**Hand-over after the visit: three-way stopcock for infusion lines**

A hospital buying group wants a sterile, single-use three-way stopcock. It joins two supplies, or a supply and a syringe, to one vascular access, so that staff can give drugs or draw samples without opening the line.

- **Volume and cost:** 20 million a year, at a factory cost of €0.12 each before packing.
- **Ports:** a male Luer lock outlet, a female Luer lock in line with it and another square to it.
- **ISO 80369-7 sizes:** 6% taper on the diameter. Female mouth 4.270 to 4.315 mm, at least 7.5 mm deep, hub at most 6.73 mm, lugs 7.73 to 7.83 mm across. Male tip 3.925 to 3.990 mm, at least 7.5 mm long, standing at least 2.1 mm beyond its lock. Lock thread: root 8 mm, crest 7 mm, right hand, two starts, 5 mm lead.
- **Outlet:** staff push the joint home first, then lock it. Neither step may twist the patient's line.
- **Settings:** all ports joined, or any one shut. Midway between settings, all are shut. Staff must see at a glance which ports are open.
- **Colour:** red for arterial lines; other colours will follow.
- **Turning effort:** 20 to 100 N mm, with gloves.
- **Pressure:** 5.5 bar against a shut port, for 96 hours, at 5 to 55 °C.
- **Flow:** 300 ml/min of water at 1 m of head across the valve.
- **Strength:** a 35 N tug on the line, and 170 N mm when someone overtightens the outlet.
- **Visibility:** air bubbles and blood must show.
- **Pack:** every port closed, within 65 × 30 × 25 mm and 7 g, as it hangs from the cannula.
- **Care:** sterilised in its pack by ethylene oxide or radiation, wiped with alcohol, incinerated after use.

# The design

## What the line does to the valve

Three loads size the parts.

- **Pressure.** 5.5 bar is 0.55 MPa. The seal must press harder than that around a shut port, even after 96 hours of relaxation.
- **Overtightening.** With friction of 0.23, 170 N mm acts on a lever of 0.76 mm from the thread's lead plus 0.23 × 7.0 mm from thread and shoulder friction. That makes 2.37 mm, so the lock pulls with 72 N.
- **A tug** of 35 N along the outlet takes the same path and is the smaller load.

The cost aim rules out separate seals, springs and screws. Every piece should be a moulding that pushes, snaps or screws into place.

## One plug or several valves

| Choice | Taken | Weighed against | Why it loses |
|---|---|---|---|
| Valve | One turning plug with a T passage | A branched pipe with a valve in each leg | Three settings to read and three moving pieces to pay for |
| Plug | Soft and oversize | Rigid polycarbonate | 2,300 MPa against 200: even if the barrel takes half the squeeze, pressure and torque rise over fivefold |
| Plug | Soft and oversize | Steel | Solid, 50 mm² × 14 mm × 0.00785 g/mm³ = 5.5 g of the 7 g allowed |
| Pointer | Three arms, one on each open port | One arm on the shut port | The user must work out the open path |
| Outlet lock | Collar that turns and slides | Thread fixed to the body | Tightening turns the valve or the line, and the lugs meet the thread before the cones touch |

## Sealing with a soft cone

Seat and plug share a cone of 3.4° included angle. At the ports the seat is 8.00 mm and the low-density polyethylene (LDPE) plug 8.23 mm. The 0.23 mm squeeze acts on a band 3.3 mm high, which seals between ports and to the outside, and whose friction holds the setting.

I size it on a relaxed stiffness of 100 MPa. Taken as a plain ring with the 1.37 mm wall behind the shut-off face, the plug presses with 100 × 0.23/8.23 × 1.37/4.12 = 0.93 MPa. The walls round the passages stiffen it further.

Turning uses up the friction that stops a cone creeping out of its seat. A bead 8.0 mm across therefore bears under a 7.4 mm ledge, catching 0.3 mm a side. It is squeezed 0.6/8 = 7.5% once, at assembly. A guide above the band and the ledge below it each have 0.05 mm of diametral play, so as drawn they stop a finger's tilt before the seal loses its squeeze.

Passages and ports are 2 mm across. On an 8 mm circle a 2 mm hole spans 29°, so 45° from a setting 16° of land is left, or 1.1 mm.

The male bore is also 2 mm at its tip, where it leaves a wall of (3.98 − 2)/2 = 0.99 mm. Drafted from both ends, it narrows to 1.75 mm in the middle. At 300 ml/min water runs there at 2.1 m/s, a velocity head of 2.2 kPa. One metre of head gives 9.8 kPa, enough for 4.5 such losses.

## Push first, then lock

The tapers touch after 5.0 mm and wedge at about 5.3 mm. Drawn back, the collar bares 7.0 mm of cone, so a straight push seats the joint. The collar then slides up to 4.5 mm forward and turns alone, leaving the cone 2.5 mm proud.

A ridge on the 5.6 mm stem, 6.1 mm across, stops the collar's 5.8 mm lip. This catch is only 0.15 mm a side because the neck is a closed ring: a 0.3 mm catch would ask for 0.6/5.8 = 10.3% of stretch, while this one asks for 0.3/5.8 = 5.2% as drawn, shared with the stem. The shoulder's area is 2.80 mm², so 72 N puts 26 MPa on it.

## Closing three ports for the pack

One cap design serves both female ports. Its hollow cone wedges 1.2 mm past first touch. A push-on cover closes the outlet and holds the collar back. It grips the cone on two flats and leaves air gaps beside them. With the valve packed fully open, sterilising gas can reach the passages.

## Materials and moulds

At 20 million a year, multi-cavity injection moulding suits all five kinds of piece.

| Piece | Count | Material | Why | What moulding asks |
|---|---|---|---|---|
| Body | 1 | PC | Clear, and stiff enough to hold the tapers | Parted through the ports; barrel cores meet at the ledge; each Luer taper lies in one slide, with no seam |
| Handle | 1 | LDPE, red | Soft seal; colour changes in one piece only | Unbroken steel round the sealing cone; plug and arms cored against sink |
| Collar | 1 | PC | Carries the lock's pull | Unscrewing core; ribs drafted both ways |
| Cap | 2 | HDPE | Its cone yields to the socket | Unscrewing sleeve; cone cored from the back |
| Cover | 1 | PP medical | Light push fit | Straight pull |

Our unscrewing cores form a pitch of at most 0.3 of the diameter. For 8 mm that is 2.4 mm, a 4.8 mm lead instead of 5 mm. Two opposite lugs still run in it. The collar and caps must go to a moulder who can form 2.5 mm; until one is found, the model below has the 2.4 mm that our cores can form.

Only silicone oil for the bore is bought in.

## Order of assembly

1. Oil the bore and press in the handle until its bead snaps under the ledge.
2. Turn it to all open by all three arms. A fresh plug may need 180 N mm, and a single arm may yield from 130 N mm (both estimates).
3. Push the collar over the cone until its lip passes the ridge.
4. Test torque, flow and leakage with air.
5. Screw on the caps, push on the cover, pack and sterilise.

## Check against the hand-over note

| Target | Verdict |
|---|---|
| €0.12 at 20 million a year | Not costed; five moulds, six pieces, no separate seals. Moulding and assembly must be priced before release |
| Luer diameters | Met as drawn: taper 6%, tip 3.98, mouth 4.28, hub 6.3, lugs 7.8 mm, with only 0.01 mm to spare on tip and mouth and 0.03 mm on the lugs. Missed at the moulding limits: tip up to 4.00, mouth 4.255 to 4.33 mm. They need a moulder who holds the tip to ±0.03 mm and the mouth to ±0.02 mm about mid-limits; the model has our own moulds' limits. At ±0.04 mm the lugs would reach 7.84 mm, so they must be drawn at 7.78 mm |
| Luer lengths | Cone 8.5 mm and socket 8 mm: met. Cone 2.5 mm proud: met, with 2.5 − 2.1 = 0.4 mm of slack for two mouldings to share |
| Lock thread | Lead missed: 4.8 mm for 5 mm; root, crest, hand and starts as asked |
| Push, then lock, without twisting | Met: 7.0 mm bared for 5.3 mm of entry; the collar turns alone. At the limits, a 4.315 mm socket on a 3.925 mm tip needs 6.5 + 0.3 = 6.8 mm, which a collar 0.3 mm longer would miss by 0.1 mm |
| Four settings, readable | Met: every open port has an arrow and a shut one has none; with one port shut, the third arrow points at the barrel's blank side |
| Shut midway | To be tested. The land is 1.1 mm. The loosest valve keeps 0.15 mm of squeeze, so its first land should lift only at about 6 bar; with 0.09 mm it might at about 4, leaving the next to hold |
| Red, other colours later | Met by the handle alone |
| 20 to 100 N mm | To be tested. Estimated 45 to 98 N mm once relaxed and turning; friction is assumed. The tightest fit is 0.32 mm, at which a band 4.2 mm high would ask for 98 × 4.2/3.3 = 125 N mm, so the band is 3.3 mm. Starting the plug takes 6.9/5.3 = 1.3 times as much as turning it: 87 N mm as drawn, but 98 × 1.3 = 127 N mm at the tightest fit, which would miss. The oil must cut friction from the assumed 0.08 to 0.06, for 127 × 0.06/0.08 = 95 N mm, or seats and plugs must be paired by size |
| 5.5 bar, 96 hours, 5 to 55 °C | To be tested. At the loosest fit, 0.15 mm, the plain-ring sum gives 0.60 MPa against 0.55, if the assumed 100 MPa lasts at 55 °C. A plug drawn with 0.17 mm of squeeze would keep only 0.09 mm there, and 0.36 MPa. The band leaves (3.3 − 2)/2 = 0.65 mm of land above and below each passage |
| 300 ml/min | To be tested; 4.5 velocity heads available |
| 35 N tug | Met for a straight pull: 12 MPa on the shoulder, 17 at its least catch; 15 MPa on a female port's lugs. On top of a lock that already pulls 56 N, the least catch sees (56 + 35)/2.05 = 44 MPa, against about 60 at polycarbonate's yield. A pull square to the outlet is to be tested: at the cone's tip, 35 N × 22.6 mm / 17 mm³ puts 47 MPa on the 5.6 mm stem. A 4.6 mm stem, with 9.3 mm³, would see 85 MPa, past polycarbonate's yield |
| 170 N mm | To be tested: 26 MPa on the shoulder, and 35 at the least catch, 2.05 mm². At a friction of 0.17 the pull rises to 87 N, and the least catch sees 42 MPa. On a 4.6 mm stem the same stretch would allow a catch of only 0.125 mm a side, which could see 69 MPa, past polycarbonate's yield |
| Bubbles and blood visible | Met in the clear ports; missed inside the red plug, which hides its own passage. Does the buyer accept this, or pay for a clear plug under a red handle? |
| 65 × 30 × 25 mm, 7 g | Met as packed: 55.8 × 25.7 × 21.3 mm, about 5 g. The caps seal their ports; the cover only shields the outlet, as it lets gas pass |
| Sterilising, alcohol, incineration | Sterilising and alcohol to be tested; all plastic, with no metal or PVC |

Four weak spots remain, and all stay open:

- Seat, plug, ridge and lip must hold about ±0.04 mm, close to the best our moulds do. Mould trials must show that they hold it, and that the lip survives 0.38/5.76 = 6.6% of stretch at the limits.
- The handle has no end stop, and only friction keeps its setting. If knocks or a dragging line can turn the loosest plug, handle and body need a click at each setting.
- The lock can work loose. At a friction of 0.17, tightening to 110 N mm pulls 56 N, and 56 × (1.19 − 0.76) = 24 N mm undoes it. On an arterial line that can bleed a patient, so the lock must withstand the 20 N mm of ISO 80369-7's unscrewing test before release. If friction alone fails it, the collar needs a detent against turning back.
- The male bore needs two slender pins, each reaching 13 mm into it.

The cost, the Luer sizes, the 5 mm lead, the starting torque and the open tests hold up release; the red plug is for the buyer to judge.

design.py (build123d, millimetres) builds the pieces and their assembly, and ends with product, the parts list, where each made piece names the folder of its shop programs. Its other words: bodies: what moves as one, the first standing still; joins: how the copies of a body hold; joints: a tree, each at 0 in the pose drawn; after: joints that move first; holds_by: the pair that keeps a setting, or hand, or load; lifted: off the floor for this move; stops: copies that meet at the end of a range; order: each copy with the way it comes from, and how far; show: about six seconds of the product at work; stands: false if it is held, hung or bolted down; comes_out: pulls right out; yearly: how many are made in a year; spec: the ratings, loads, sizes and flows of such a product; lead: screwed in along its way; tolerances: datums, sizes and fits that matter, by piece.

FILE: design.py
"""Three-way infusion stopcock: two capped female Luer locks and a rotating male Luer lock."""
from math import radians, tan

from build123d import *


DRAFT = 0.6
SLOPE = tan(radians(DRAFT))
END_WALL = 1.2  # of caps and cover

# Luer cone, socket, lugs and lock thread to ISO 80369-7
TAPER = 0.03  # a side: 6% on the diameter
CONE_D, CONE_L, CONE_PROUD = 3.98, 8.5, 2.5
SOCKET_D, SOCKET_L = 4.28, 8
EDGE_BREAK = 0.2  # at a cone's tip and a socket's mouth
THREAD_D, CREST_D, STARTS = 8, 7, 2
PITCH = 2.4  # for 2.5, as the shop's unscrewing cores form 0.3 d at most; standard lugs run in both
LEAD = PITCH * STARTS
FLANK = tan(radians(25))  # the lugs' bearing face
LUG_D, LUG_W, LUG_T = 7.8, 3, 1.2
TOUCH = (SOCKET_D - CONE_D) / (2 * TAPER)
WEDGE, CAP_WEDGE = 0.3, 1.2  # a tightened cone goes this far past first touch: a rigid one, a cap's thin soft one
SEATED = TOUCH + WEDGE

# Body: the barrel lies along Z, the ports in the plane Z = 0
BARREL_D = 12.4
BARREL_TOP, BARREL_FOOT = 6, -8
SEAT_D, SEAT_TAPER, SEAT_END = 8, 0.03, -3.5
BAND_TOP, BAND_END = 1.65, -1.65  # the plug seals on this band
LEDGE_D, LEDGE_Z, LEDGE_H, FOOT_BORE_D = 7.4, -5.8, 1, 9.4
WAY_D = 2  # the passages in ports and plug
FEMALE_PORTS = (180, 270)
PORTS = (0, *FEMALE_PORTS)
HUB_D, HUB_END = 6.3, 14.5
STEM_D, STEM_END = 6.2, 7
TIP_X = 29.9
THROAT_D, THROAT_X = 1.75, (SEAT_D / 2 + TIP_X) / 2  # the male bore is drafted from both ends
TRACK_D = 5.6  # inside the collar the stem steps down, and the collar's lip turns and slides there
RIDGE_D, RIDGE_X, RIDGE_W = 6.1, 13.8, 0.5
RAMP_L = 2  # ahead of the ridge: it stretches the lip once, at assembly

# Handle, in the body's frame
BOSS_D, RECESS_D = 10.8, 5.6
ARM_FOOT, ARM_TOP = BARREL_TOP + 0.25, 13
BARB_R, ARM_POINT = 12.6, 15.6
ARM_SIDE = [(4, 2.6), (8.7, 1.7), (BARB_R, 2.3)]  # root, waist, barb
ARROW_SIDE = [(6.1, 1), (9, 0.65), (BARB_R, 1.25)]
ARROW_POINT, ARROW_NOTCH, ARROW_H = 14, 6.8, 0.3
DROOP_R, DROOP = 9, 1.2
POCKET_R, POCKET_L, POCKET_W, POCKET_H = 9.4, 8, 1.4, 5.1
# The soft LDPE plug (200 MPa) is oversize, which seals and holds the setting
PLUG_D = SEAT_D + 0.23
JOURNAL_PLAY = 0.05  # in the guide over the band and in the ledge under it, which take the handle's tilt
GUIDE_D, NECK_D = PLUG_D + JOURNAL_PLAY, LEDGE_D - JOURNAL_PLAY
BEAD_D, BEAD_H = 8, 0.7  # it bears on the ledge and keeps the cone in its seat
WAY_WALL, CORE_D, CORE_Z = 0.85, 5.5, -0.5  # the plug is cored from its foot, round the passages

# Collar, along Z from its rear face; the cover keeps it back, and it slides forward to lock
COLLAR_D, COLLAR_L, COLLAR_X = 10.2, 16.4, 7
COLLAR_NECK_D, COLLAR_NECK_L, COLLAR_FLARE_END = 8, 7.5, 8.8
COLLAR_RIBS, COLLAR_RIB_D, COLLAR_RIB_END = 10, 11.1, 16
COLLAR_RIB_W = 1.15
THREAD_FLOOR = 9.3
LIP_D, COLLAR_BORE_D = TRACK_D + 0.2, RIDGE_D + 0.1  # a closed ring snap
COLLAR_BACK, COLLAR_FORWARD = -0.5, TIP_X - CONE_PROUD - COLLAR_L - COLLAR_X  # its travel
SHOULDER = RIDGE_X - COLLAR_X - COLLAR_FORWARD

# Cap, along Z from its mouth
CAP_D, CAP_L = 10.2, 8.6
CAP_RIBS, CAP_RIB_D, CAP_RIB_W, CAP_RIB_START, CAP_RIB_END = 8, 11.2, 1.2, 1.4, 8
CAP_CORE_D, CAP_CONE_PROUD = 2.8, 2.6
CAP_TRAVEL = TOUCH + CAP_WEDGE - CAP_CONE_PROUD
CAP_X = HUB_END - CAP_TRAVEL

# Cover, along Z from the back of its flange
COVER_X, COVER_L = COLLAR_X + COLLAR_L + 0.1, 12.8
FLANGE_D, FLANGE_T = 10.7, 2.1
NOSE_D, NOSE_END_D = 6.7, 6
COVER_RIBS, COVER_RIB_D, COVER_RIB_W, COVER_RIB_END = 4, 7.3, 1.1, 10.3
COVER_PINCH, COVER_CLEAR = 0.1, 0.3  # on the cone's diameter, across and beside the socket's flats
COVER_TRAVEL = TIP_X - COVER_X

AXIS_Z = CAP_X + CAP_L


def profile(points, plane=Plane.XZ, rounds=None):
    """A closed outline on a plane; rounds gives a radius for a corner's index."""
    with BuildSketch(plane) as outline:
        Polygon(*points, align=None)
        for corner, radius in (rounds or {}).items():
            fillet(outline.vertices().sort_by_distance((*points[corner], 0))[0], radius)
    return outline.sketch


def on_seat(diameter, z):
    """The point at that height on the valve's cone, which has that diameter at the ports."""
    return diameter / 2 + SEAT_TAPER * z, z


def arrow(side, point, tail):
    """A waisted arrow along +X."""
    with BuildSketch() as outline:
        with BuildLine():
            Line((tail, 0), side[0])
            ThreePointArc(*side)
            Line(side[2], (point, 0))
            mirror(about=Plane.XZ)
        make_face()
    return outline.sketch


def crown(top):
    """Half section of what lies under the handle's top, which droops toward the tips."""
    rim = (ARM_POINT, top - DROOP)
    with BuildSketch(Plane.XZ) as outline:
        with BuildLine():
            Polyline(rim, (ARM_POINT, ARM_FOOT), (0, ARM_FOOT), (0, top), (DROOP_R, top))
            TangentArc((DROOP_R, top), rim, tangent=(1, 0))
        make_face()
    return outline.sketch


def lock_thread(mouth, floor):
    """The right-hand Luer lock thread that a core forms in a plain bore along Z."""
    return [{"male": False, "d": THREAD_D, "minor": CREST_D, "pitch": PITCH, "starts": STARTS,
             "from": [0, 0, mouth], "to": [0, 0, floor]}]


# The helix, which shows through the clear collar, is listed and drawn plain at its root
COLLAR_THREAD, CAP_THREAD = lock_thread(COLLAR_L, THREAD_FLOOR), lock_thread(0, CAP_L - END_WALL)


def make_body():
    barrel, hub, way, socket = BARREL_D / 2, HUB_D / 2, WAY_D / 2, SOCKET_D / 2
    lug_back, floor = HUB_END - LUG_T, HUB_END - SOCKET_L
    with BuildPart() as lugs:
        revolve(profile([(lug_back, 0), (lug_back, hub), (lug_back + FLANK * (LUG_D / 2 - hub), LUG_D / 2),
                         (HUB_END, LUG_D / 2), (HUB_END, 0)], Plane.XY), Axis.X)
        Box(2 * TIP_X, LUG_W, THREAD_D, mode=Mode.INTERSECT)
    with BuildPart() as body:
        # Barrel with three blended ports, drafted both ways from their plane
        Cone(barrel + SLOPE * BARREL_FOOT, barrel - SLOPE * BARREL_FOOT, -2 * BARREL_FOOT, rotation=(0, 0, 90))
        for angle in PORTS:
            diameter, length = (HUB_D, HUB_END) if angle in FEMALE_PORTS else (STEM_D, STEM_END)
            with BuildSketch(Plane.YZ.rotated((0, 0, angle))):
                Circle(diameter / 2)
            extrude(amount=length)
        fillet(body.edges().filter_by(GeomType.BSPLINE), 0.5)
        split(bisect_by=Plane.XY, keep=Keep.BOTTOM)
        mirror(about=Plane.XY)
        split(bisect_by=Plane.XY.offset(BARREL_TOP), keep=Keep.BOTTOM)
        rims = body.edges().sort_by(Axis.Z)
        fillet([rims[0], rims[-1]], 0.3)
        for angle in FEMALE_PORTS:
            add(lugs.part, rotation=(0, 0, angle))
        # The collar's track, its ridge and ramp, and the male Luer cone
        revolve(profile([(STEM_END, 0), (STEM_END, STEM_D / 2), (STEM_END + (STEM_D - TRACK_D) / 2, TRACK_D / 2),
                         (RIDGE_X, TRACK_D / 2), (RIDGE_X, RIDGE_D / 2), (RIDGE_X + RIDGE_W, RIDGE_D / 2),
                         (RIDGE_X + RIDGE_W + RAMP_L, LIP_D / 2), (TIP_X - CONE_L, CONE_D / 2 + TAPER * CONE_L),
                         (TIP_X, CONE_D / 2), (TIP_X, 0)], Plane.XY, {2: 0.3, 8: EDGE_BREAK}), Axis.X)
        # Bore: lead-in, guide, conical seat, ramp, and the ledge that holds the plug's bead
        revolve(profile([(0, BARREL_TOP), on_seat(GUIDE_D + 0.6, BARREL_TOP), on_seat(GUIDE_D, BARREL_TOP - 0.5),
                         on_seat(GUIDE_D, BAND_TOP + 0.4), on_seat(SEAT_D, BAND_TOP),
                         on_seat(SEAT_D, SEAT_END), (LEDGE_D / 2, LEDGE_Z + LEDGE_H), (LEDGE_D / 2, LEDGE_Z),
                         (FOOT_BORE_D / 2, LEDGE_Z), (FOOT_BORE_D / 2 + 0.1, BARREL_FOOT), (0, BARREL_FOOT)],
                        rounds={8: 0.3}), mode=Mode.SUBTRACT)
        # Male bore and Luer sockets
        revolve(profile([(0, 0), (0, way), (LEDGE_D / 2, way), (THROAT_X, THROAT_D / 2), (TIP_X, way), (TIP_X, 0)],
                        Plane.XY), Axis.X, mode=Mode.SUBTRACT)
        for angle in FEMALE_PORTS:
            port = Plane.XY.rotated((0, 0, angle))
            revolve(profile([(0, 0), (0, way), (floor - 0.5, way), (floor, socket - TAPER * SOCKET_L),
                             (HUB_END - EDGE_BREAK, socket - TAPER * EDGE_BREAK), (HUB_END, socket + EDGE_BREAK),
                             (HUB_END, 0)], port),
                    Axis(port.origin, port.x_dir), mode=Mode.SUBTRACT)
    return body.part


def make_handle():
    arms = [Rot(0, 0, angle) for angle in PORTS]
    height, foot = ARM_TOP - ARM_FOOT + 1, BARREL_FOOT + 0.2
    way, duct = WAY_D / 2, WAY_D / 2 + WAY_WALL
    with BuildPart() as arrows:
        with BuildSketch(Plane.XY.offset(ARM_FOOT + 1)) as marks:
            with Locations(*arms):
                add(arrow(ARROW_SIDE, ARROW_POINT, ARROW_NOTCH))
            fillet(marks.vertices(), 0.2)
        extrude(amount=height)
        revolve(crown(ARM_TOP + ARROW_H), mode=Mode.INTERSECT)
    with BuildPart() as handle:
        # Boss and three arms, each with a raised arrow over an open way
        with BuildSketch(Plane.XY.offset(ARM_FOOT)) as plan:
            Circle(BOSS_D / 2)
            with Locations(*arms):
                add(arrow(ARM_SIDE, ARM_POINT, 0))
            fillet(plan.vertices().group_by(SortBy.DISTANCE)[0], 4)
            fillet(plan.vertices().filter_by(lambda v: Vector(v).length > BARB_R), 0.9)
        extrude(amount=height)
        draft(handle.faces().filter_by(Plane.XY, reverse=True), Plane.XY.offset(ARM_FOOT), DRAFT)
        revolve(crown(ARM_TOP), mode=Mode.INTERSECT)
        top = handle.faces().filter_by(lambda f: f.normal_at().Z > 0.5)
        side_edges = (handle.faces() - top).edges()
        fillet([edge for edge in top.edges() if edge in side_edges], 0.4)
        add(arrows.part)
        # Plug: sealing cone, neck and snap bead
        revolve(profile([(0, ARM_FOOT), on_seat(PLUG_D + 0.4, ARM_FOOT), on_seat(PLUG_D, ARM_FOOT - 0.3),
                         on_seat(PLUG_D, BAND_END), (NECK_D / 2, BAND_END - 1), (NECK_D / 2, LEDGE_Z),
                         (BEAD_D / 2, LEDGE_Z), (BEAD_D / 2, LEDGE_Z - BEAD_H), (NECK_D / 2, foot), (0, foot)]))
        # Recess in the boss
        revolve(profile([(0, ARM_TOP), (RECESS_D / 2, ARM_TOP), (RECESS_D / 2 - SLOPE * (ARM_TOP - duct), duct),
                         (0, duct)], rounds={2: 0.4}), mode=Mode.SUBTRACT)
        fillet(handle.edges().filter_by(GeomType.CIRCLE).sort_by_distance((0, 0, ARM_TOP))[0], 0.2)
        # The foot's core reaches up behind the shut-off face, so that the seal doesn't sink
        revolve(profile([(0, foot), (CORE_D / 2 + SLOPE * (CORE_Z - foot), foot), (CORE_D / 2, CORE_Z), (0, CORE_Z)]),
                mode=Mode.SUBTRACT)
        with BuildSketch(Plane.XY.offset(CORE_Z)) as pocket:
            Circle(CORE_D / 2)
            split(bisect_by=Plane.ZX.offset(duct))
            fillet(pocket.vertices(), 0.3)
        extrude(amount=way - CORE_Z, mode=Mode.SUBTRACT)
        # T passage in its even wall
        for radius, length, mode in ((duct, RECESS_D / 2, Mode.ADD), (way, PLUG_D, Mode.SUBTRACT)):
            Cylinder(radius, 2 * length, rotation=(0, 90, 0), mode=mode)
            Cylinder(radius, length, rotation=(90, 0, 0), align=(Align.CENTER, Align.CENTER, Align.MIN), mode=mode)
        # The arms are cored from below
        with BuildSketch(Plane.XY.offset(ARM_FOOT)):
            with Locations(*arms), Locations((POCKET_R, 0)):
                SlotOverall(POCKET_L, POCKET_W)
        extrude(amount=POCKET_H, taper=1, mode=Mode.SUBTRACT)
        fillet(handle.edges(Select.LAST).group_by(Axis.Z)[-1], 0.3)
    return handle.part


def collar_bore():
    """Half section: a lead-in that stops on the stem's step, lip, shoulder, the ridge's bore, and the lock thread."""
    mouth, lip, bore = STEM_D / 2 + 0.1, LIP_D / 2, COLLAR_BORE_D / 2

    def on_step(radius):
        return radius, STEM_END - COLLAR_X - COLLAR_BACK + STEM_D / 2 - radius

    return profile([(0, 0), (mouth, 0), on_step(mouth), on_step(lip), (lip, SHOULDER), (bore, SHOULDER),
                    (bore + SLOPE * (THREAD_FLOOR - SHOULDER), THREAD_FLOOR), (THREAD_D / 2, THREAD_FLOOR),
                    (THREAD_D / 2, COLLAR_L), (0, COLLAR_L)], rounds={6: 0.3, 7: 0.3})


def make_collar():
    neck, sleeve, crest = COLLAR_NECK_D / 2, COLLAR_D / 2, COLLAR_RIB_D / 2
    # A grip rib on the sleeve runs on as a deep fin over the neck, drafted both ways from the thread's floor
    with BuildPart() as rib:
        with BuildSketch(Plane.XY.offset(THREAD_FLOOR)):
            Rectangle(COLLAR_RIB_D, COLLAR_RIB_W, align=(Align.MIN, Align.CENTER))
        extrude(amount=THREAD_FLOOR, both=True, taper=DRAFT)
        revolve(profile([(0, 0), (neck + 0.3, 0), (crest - 0.1, 1.5), (crest, THREAD_FLOOR),
                         (crest - 0.1, COLLAR_RIB_END), (0, COLLAR_RIB_END)], rounds={1: 0.5, 2: 2.5, 4: 0.2}),
                mode=Mode.INTERSECT)
    with BuildPart() as collar:
        # Closed neck, flare and threaded sleeve
        revolve(profile([(0, 0), (neck, 0), (neck + 0.15, COLLAR_NECK_L), (sleeve - 0.05, COLLAR_FLARE_END),
                         (sleeve, THREAD_FLOOR), (sleeve - SLOPE * (COLLAR_L - THREAD_FLOOR), COLLAR_L), (0, COLLAR_L)],
                        rounds={2: 0.6, 3: 0.6, 5: 0.2}))
        with PolarLocations(0, COLLAR_RIBS):
            add(rib.part)
        revolve(collar_bore(), mode=Mode.SUBTRACT)
    return collar.part


def make_cap():
    floor, tip = CAP_L - END_WALL, -CAP_CONE_PROUD
    with BuildPart() as cap:
        # Threaded skirt round a closed Luer cone, which is cored from the back
        revolve(profile([(0, tip), (CONE_D / 2, tip), (CONE_D / 2 + TAPER * (floor - tip), floor), (THREAD_D / 2, floor),
                         (THREAD_D / 2, 0), (CAP_D / 2 - SLOPE * CAP_L, 0), (CAP_D / 2, CAP_L), (CAP_CORE_D / 2, CAP_L),
                         (CAP_CORE_D / 2 - 0.25, tip + END_WALL), (0, tip + END_WALL)],
                        rounds={1: EDGE_BREAK, 2: 0.3, 3: 0.3, 5: 0.5, 6: 0.7, 8: 0.4}))
        with BuildSketch(-Plane.XY.offset(CAP_RIB_END)):
            with PolarLocations(CAP_RIB_D / 2, CAP_RIBS):
                RectangleRounded(CAP_RIB_W, CAP_RIB_W, 0.45, align=(Align.MAX, Align.CENTER))
        extrude(amount=CAP_RIB_END - CAP_RIB_START, taper=DRAFT)
    return cap.part


def make_cover():
    floor, bead, lead_in = COVER_L - END_WALL, COVER_RIB_W / 2, 0.6

    def off_cone(gap, z):
        return (CONE_D + gap) / 2 + TAPER * (TIP_X - COVER_X - z), z

    # A 6% socket pinches the male cone between two flats, and air passes beside them
    with BuildPart() as socket:
        revolve(profile([(0, 0), off_cone(COVER_CLEAR, 0), off_cone(COVER_CLEAR, floor), (0, floor)], rounds={2: 0.5}))
        flat = [off_cone(COVER_CLEAR + 0.1, 0), off_cone(-COVER_PINCH, lead_in), off_cone(-COVER_PINCH, floor)]
        extrude(profile(flat + [(-r, z) for r, z in reversed(flat)]), amount=NOSE_D, both=True, mode=Mode.INTERSECT)
    with BuildPart() as rib:
        revolve(profile([(0, FLANGE_T / 2), (bead, FLANGE_T / 2), (bead - 0.1, COVER_RIB_END), (0, COVER_RIB_END)],
                        rounds={2: 0.3}))
    with BuildPart() as cover:
        revolve(profile([(0, 0), (FLANGE_D / 2, 0), (FLANGE_D / 2 - 0.05, FLANGE_T), (NOSE_D / 2, FLANGE_T),
                         (NOSE_END_D / 2, COVER_L), (0, COVER_L)], rounds={2: 0.5, 3: 1, 4: 1.3}))
        with PolarLocations(COVER_RIB_D / 2 - bead, COVER_RIBS):
            add(rib.part)
        add(socket.part, mode=Mode.SUBTRACT)
    return cover.part


if __name__ == "__main__":
    valve = Location((0, 0, AXIS_Z), (90, 0, 0))
    cap = make_cap()
    assembly = Compound(children=[
        valve * make_body(),  # Body-1
        valve * make_handle(),  # Handle-1
        Location((COLLAR_X, 0, AXIS_Z), (0, 90, 0)) * make_collar(),  # Collar-1
        Location((-CAP_X, 0, AXIS_Z), (0, -90, 20)) * cap,  # Cap-1
        Location((0, 0, CAP_L), (180, 0, 20)) * cap,  # Cap-2
        Location((COVER_X, 0, AXIS_Z), (0, 90, 45)) * make_cover(),  # Cover-1
    ])

CENTRE = [0, 0, AXIS_Z]
END_PORT, SIDE_PORT = [SOCKET_L - 1 - HUB_END, 0, AXIS_Z], [0, 0, AXIS_Z + SOCKET_L - 1 - HUB_END]
MALE_PORT = [TIP_X - 1, 0, AXIS_Z]
CAP_GRIP, COLLAR_GRIP = [2 - CAP_X - CAP_L, 0, AXIS_Z], [COLLAR_X + COLLAR_L - 4, 0, AXIS_Z]
CAP_TURN, CAP_WEDGE_TURN, LOCK_TURN, WEDGE_TURN = (
    round(360 * travel / LEAD) for travel in (CAP_TRAVEL, CAP_WEDGE, SEATED - CONE_PROUD, WEDGE))
UNSCREW, USUAL = [[0, 0], [3, 60], [CAP_WEDGE_TURN, 3], [CAP_TURN, 1]], "usual for Luer joints"
BAR = 5.5

SEAT_FIT, PLUG_FIT, SNAP_FIT = [-0.045, 0.04], [-0.04, 0.045], [-0.04, 0.04]
CONE_FIT, SOCKET_FIT = [-0.055, 0.02], [-0.025, 0.05]
GAUGE_L = 4  # from a cone's tip or a socket's mouth
CONE_GAUGE_R, SOCKET_GAUGE_R = CONE_D / 2 + TAPER * GAUGE_L, SOCKET_D / 2 - TAPER * GAUGE_L

product = {
    "name": "Three-way stopcock",
    "yearly": 20_000_000,
    "pieces": {
        "Body": {"folder": "body", "material": "PC", "finish": "clear"},
        "Handle": {"folder": "handle", "material": "LDPE", "finish": "#b5232d plastic"},
        "Collar": {"folder": "collar", "material": "PC", "finish": "clear", "threads": COLLAR_THREAD},
        "Cap": {"folder": "cap", "material": "HDPE", "finish": "white plastic", "threads": CAP_THREAD},
        "Cover": {"folder": "cover", "material": "PP medical", "finish": "white plastic"},
    },
    "bodies": {"body": ["Body-1"], "handle": ["Handle-1"], "collar": ["Collar-1"],
               "end cap": ["Cap-1"], "side cap": ["Cap-2"], "cover": ["Cover-1"]},
    # Both snaps only keep their piece captive; it still moves on its joint
    "joins": [["Handle-1", "Body-1", "snap"], ["Collar-1", "Body-1", "snap"]],
    "joints": [
        # The plug runs in a film of silicone oil that is not drawn
        {"name": "valve", "type": "hinge", "on": "body", "moves": "handle", "at": CENTRE, "axis": [0, 1, 0],
         "holds_by": ["Handle-1", "Body-1"]},
        {"name": "collar", "type": "turn-slide", "on": "body", "moves": "collar", "at": CENTRE, "axis": [1, 0, 0],
         "range": [COLLAR_BACK, COLLAR_FORWARD], "after": {"cover.slide": COVER_TRAVEL}},
        # Each cap's thread runs on two lugs, and its cone stops it
        {"name": "end cap", "type": "screw", "on": "body", "moves": "end cap", "at": CENTRE, "axis": [-1, 0, 0],
         "pitch": LEAD, "range": [0, CAP_TURN], "comes_out": True, "holds_by": ["Cap-1", "Body-1"]},
        {"name": "side cap", "type": "screw", "on": "body", "moves": "side cap", "at": CENTRE, "axis": [0, 0, -1],
         "pitch": LEAD, "range": [0, CAP_TURN], "comes_out": True, "holds_by": ["Cap-2", "Body-1"], "lifted": True},
        {"name": "cover", "type": "turn-slide", "on": "body", "moves": "cover", "at": CENTRE, "axis": [1, 0, 0],
         "range": [0, COVER_TRAVEL], "comes_out": True, "holds_by": ["Cover-1", "Body-1"]},
    ],
    "order": [
        {"put": ["Body-1"]},
        {"put": ["Handle-1"], "from": [0, -1, 0], "travel": 16},
        {"put": ["Collar-1"], "from": [1, 0, 0], "travel": 25},
        # The caps go in straight, and are screwed only over the last 3.6
        {"put": ["Cap-1"], "from": [-1, 0, 0], "travel": 8, "lead": LEAD, "at": CENTRE},
        {"put": ["Cap-2"], "from": [0, 0, -1], "travel": 8, "lead": LEAD, "at": CENTRE},
        {"put": ["Cover-1"], "from": [1, 0, 0], "travel": 10},
    ],
    "stops": [
        {"joint": "collar.slide", "at": COLLAR_FORWARD, "between": ["Collar-1", "Body-1"]},
        {"joint": "collar.slide", "at": COLLAR_BACK, "between": ["Collar-1", "Body-1"]},
    ],
    "show": [
        {"move": {"cover.slide": COVER_TRAVEL, "cover.turn": 30}, "seconds": 0.7},
        {"move": {"collar.slide": COLLAR_FORWARD, "collar.turn": LOCK_TURN}, "seconds": 0.8},
        {"move": {"valve": 90}, "seconds": 0.6},
        {"move": {"valve": 180}, "seconds": 0.6},
        {"move": {"valve": 270}, "seconds": 0.6},
        {"move": {"end cap": CAP_TURN}, "seconds": 0.8},
        {"move": {"end cap": 0, "collar.slide": 0, "collar.turn": 0}, "seconds": 0.8},
        {"move": {"cover.slide": 0, "cover.turn": 0}, "seconds": 0.6},
        {"move": {"valve": 360}, "seconds": 0.6},
    ],
    "tolerances": {
        "Body": {"features": [{"at": [0, SEAT_D / 2, 0], "size": SEAT_FIT},
                              {"at": [RIDGE_X + RIDGE_W / 2, 0, RIDGE_D / 2], "size": SNAP_FIT},
                              {"at": [TIP_X - GAUGE_L, 0, CONE_GAUGE_R], "size": CONE_FIT},
                              {"at": [GAUGE_L - HUB_END, 0, SOCKET_GAUGE_R], "size": SOCKET_FIT},
                              {"at": [0, GAUGE_L - HUB_END, SOCKET_GAUGE_R], "size": SOCKET_FIT}]},
        "Handle": {"features": [{"at": [0, PLUG_D / 2, 0], "size": PLUG_FIT}]},
        "Collar": {"features": [{"at": [LIP_D / 2, 0, SHOULDER / 2], "size": SNAP_FIT}]},
        "Cap": {"features": [{"at": [CONE_GAUGE_R, 0, GAUGE_L - CAP_CONE_PROUD], "size": CONE_FIT}]},
    },
    "stands": False,  # it is held in the hand, or hangs in the line
    "spec": {
        "size": [56, 21, 26], "grams": 5, "bar": BAR, "range_c": [5, 55],
        "mates": [["Body-1", "luer male"], ["Body-1", "luer female lock"], ["Body-1", "luer male lock"],
                  ["Cap-1", "luer male lock"]],
        "wetted": ["Body-1", "Handle-1", "Cap-1", "Cap-2", "Cover-1"],
        "meets": ["water", "ethanol"],  # infusions, and an alcohol wipe outside
        "loads": [{"in": "Body-1", "bar": BAR}, {"joint": "valve", "newton_metres": 0.1},
                  # The thread's pull at 170 N mm; a tug on the line is 35
                  {"on": "Collar-1", "newtons": 72, "way": [1, 0, 0], "at": [COLLAR_X + COLLAR_L, 0, AXIS_Z]}],
        "flows": [{"of": "water", "bar": BAR, "bore": THROAT_D, "in": inlet, "out": outlet,
                   "open": {"valve": opened}, "shut": {"valve": shut}}
                  for inlet, outlet, opened, shut in ((END_PORT, MALE_PORT, 0, 45), (END_PORT, SIDE_PORT, 90, 180),
                                                      (END_PORT, MALE_PORT, 180, 270), (SIDE_PORT, MALE_PORT, 270, 90))],
        "acts": [
            {"act": "luer slip: pull the cover off", "joint": "cover.slide", "from": 0, "to": COVER_TRAVEL,
             "grip": "Cover-1", "at": [COVER_X + COVER_L / 2, 0, AXIS_Z], "hold": "Body-1",
             "by": [["Cover-1", "Body-1"]],
             "curve": [[0, 0], [0.05, 16], [round(COVER_PINCH / 2 / TAPER, 1), 0], [COVER_TRAVEL, 0]], "source": "worked"},
            {"act": "draw the collar back", "joint": "collar.slide", "from": 0, "to": COLLAR_BACK,
             "grip": "Collar-1", "at": COLLAR_GRIP, "hold": "Body-1", "by": [["Collar-1", "Body-1"]],
             "curve": [[0, 0.01], [COLLAR_BACK, 0.01]], "source": "worked"},
            # The other hand holds the mate's hub, which is not drawn
            {"act": "luer slip: seat the male cone", "mate": "luer female lock", "grip": "Body-1",
             "at": [TIP_X, 0, AXIS_Z], "hold": "Body-1", "by": ["taper"],
             "curve": [[0, 0], [TOUCH, 0.5], [SEATED, 27]], "source": USUAL},
            # The thread also draws the collar forward, until its shoulder meets the ridge
            {"act": "luer lock: tighten the collar", "joint": "collar.turn", "from": 0, "to": LOCK_TURN,
             "grip": "Collar-1", "at": COLLAR_GRIP, "hold": "Body-1",
             "by": [["Collar-1", "Body-1"], "taper and lugs of the mate"],
             "curve": [[0, 1], [LOCK_TURN - WEDGE_TURN, 3], [LOCK_TURN, 110]],
             "source": "worked"},
            {"act": "luer lock: unscrew the end cap", "joint": "end cap", "from": 0, "to": CAP_TURN,
             "grip": "Cap-1", "at": CAP_GRIP, "hold": "Body-1", "by": [["Cap-1", "Body-1"]],
             "curve": UNSCREW, "source": "worked"},
            {"act": "luer lock: unscrew the side cap", "joint": "side cap", "from": 0, "to": CAP_TURN,
             "grip": "Cap-2", "at": [0, 0, 2], "hold": "Body-1", "by": [["Cap-2", "Body-1"]],
             "curve": UNSCREW, "source": "worked"},
            # The hand grips the line's fitting or the syringe, which is not drawn
            {"act": "luer lock: screw on a line or syringe", "mate": "luer male lock", "grip": "Body-1",
             "at": [-HUB_END, 0, AXIS_Z], "hold": "Body-1", "by": ["taper"],
             "curve": [[0, 1], [LOCK_TURN - WEDGE_TURN, 3], [LOCK_TURN, 100]], "source": USUAL},
            {"act": "turn the handle to the next setting", "joint": "valve", "from": 0, "to": 90,
             "grip": "Handle-1", "at": [BARB_R, -(ARM_FOOT + ARM_TOP) / 2, AXIS_Z], "hold": "Body-1",
             "by": [["Handle-1", "Body-1"], "grease (silicone oil)"],
             "curve": [[0, 0], [2, 6.9], [6, 5.3], [90, 5.3]], "source": "worked, for a relaxed plug and friction of 0.08"},
            {"act": "luer lock: screw a cap on", "joint": "end cap", "from": CAP_TURN, "to": 0,
             "grip": "Cap-1", "at": CAP_GRIP, "hold": "Body-1", "by": [["Cap-1", "Body-1"]],
             "curve": [[CAP_TURN, 1], [CAP_WEDGE_TURN, 3], [0, 120]], "source": "worked"},
        ],
    },
}
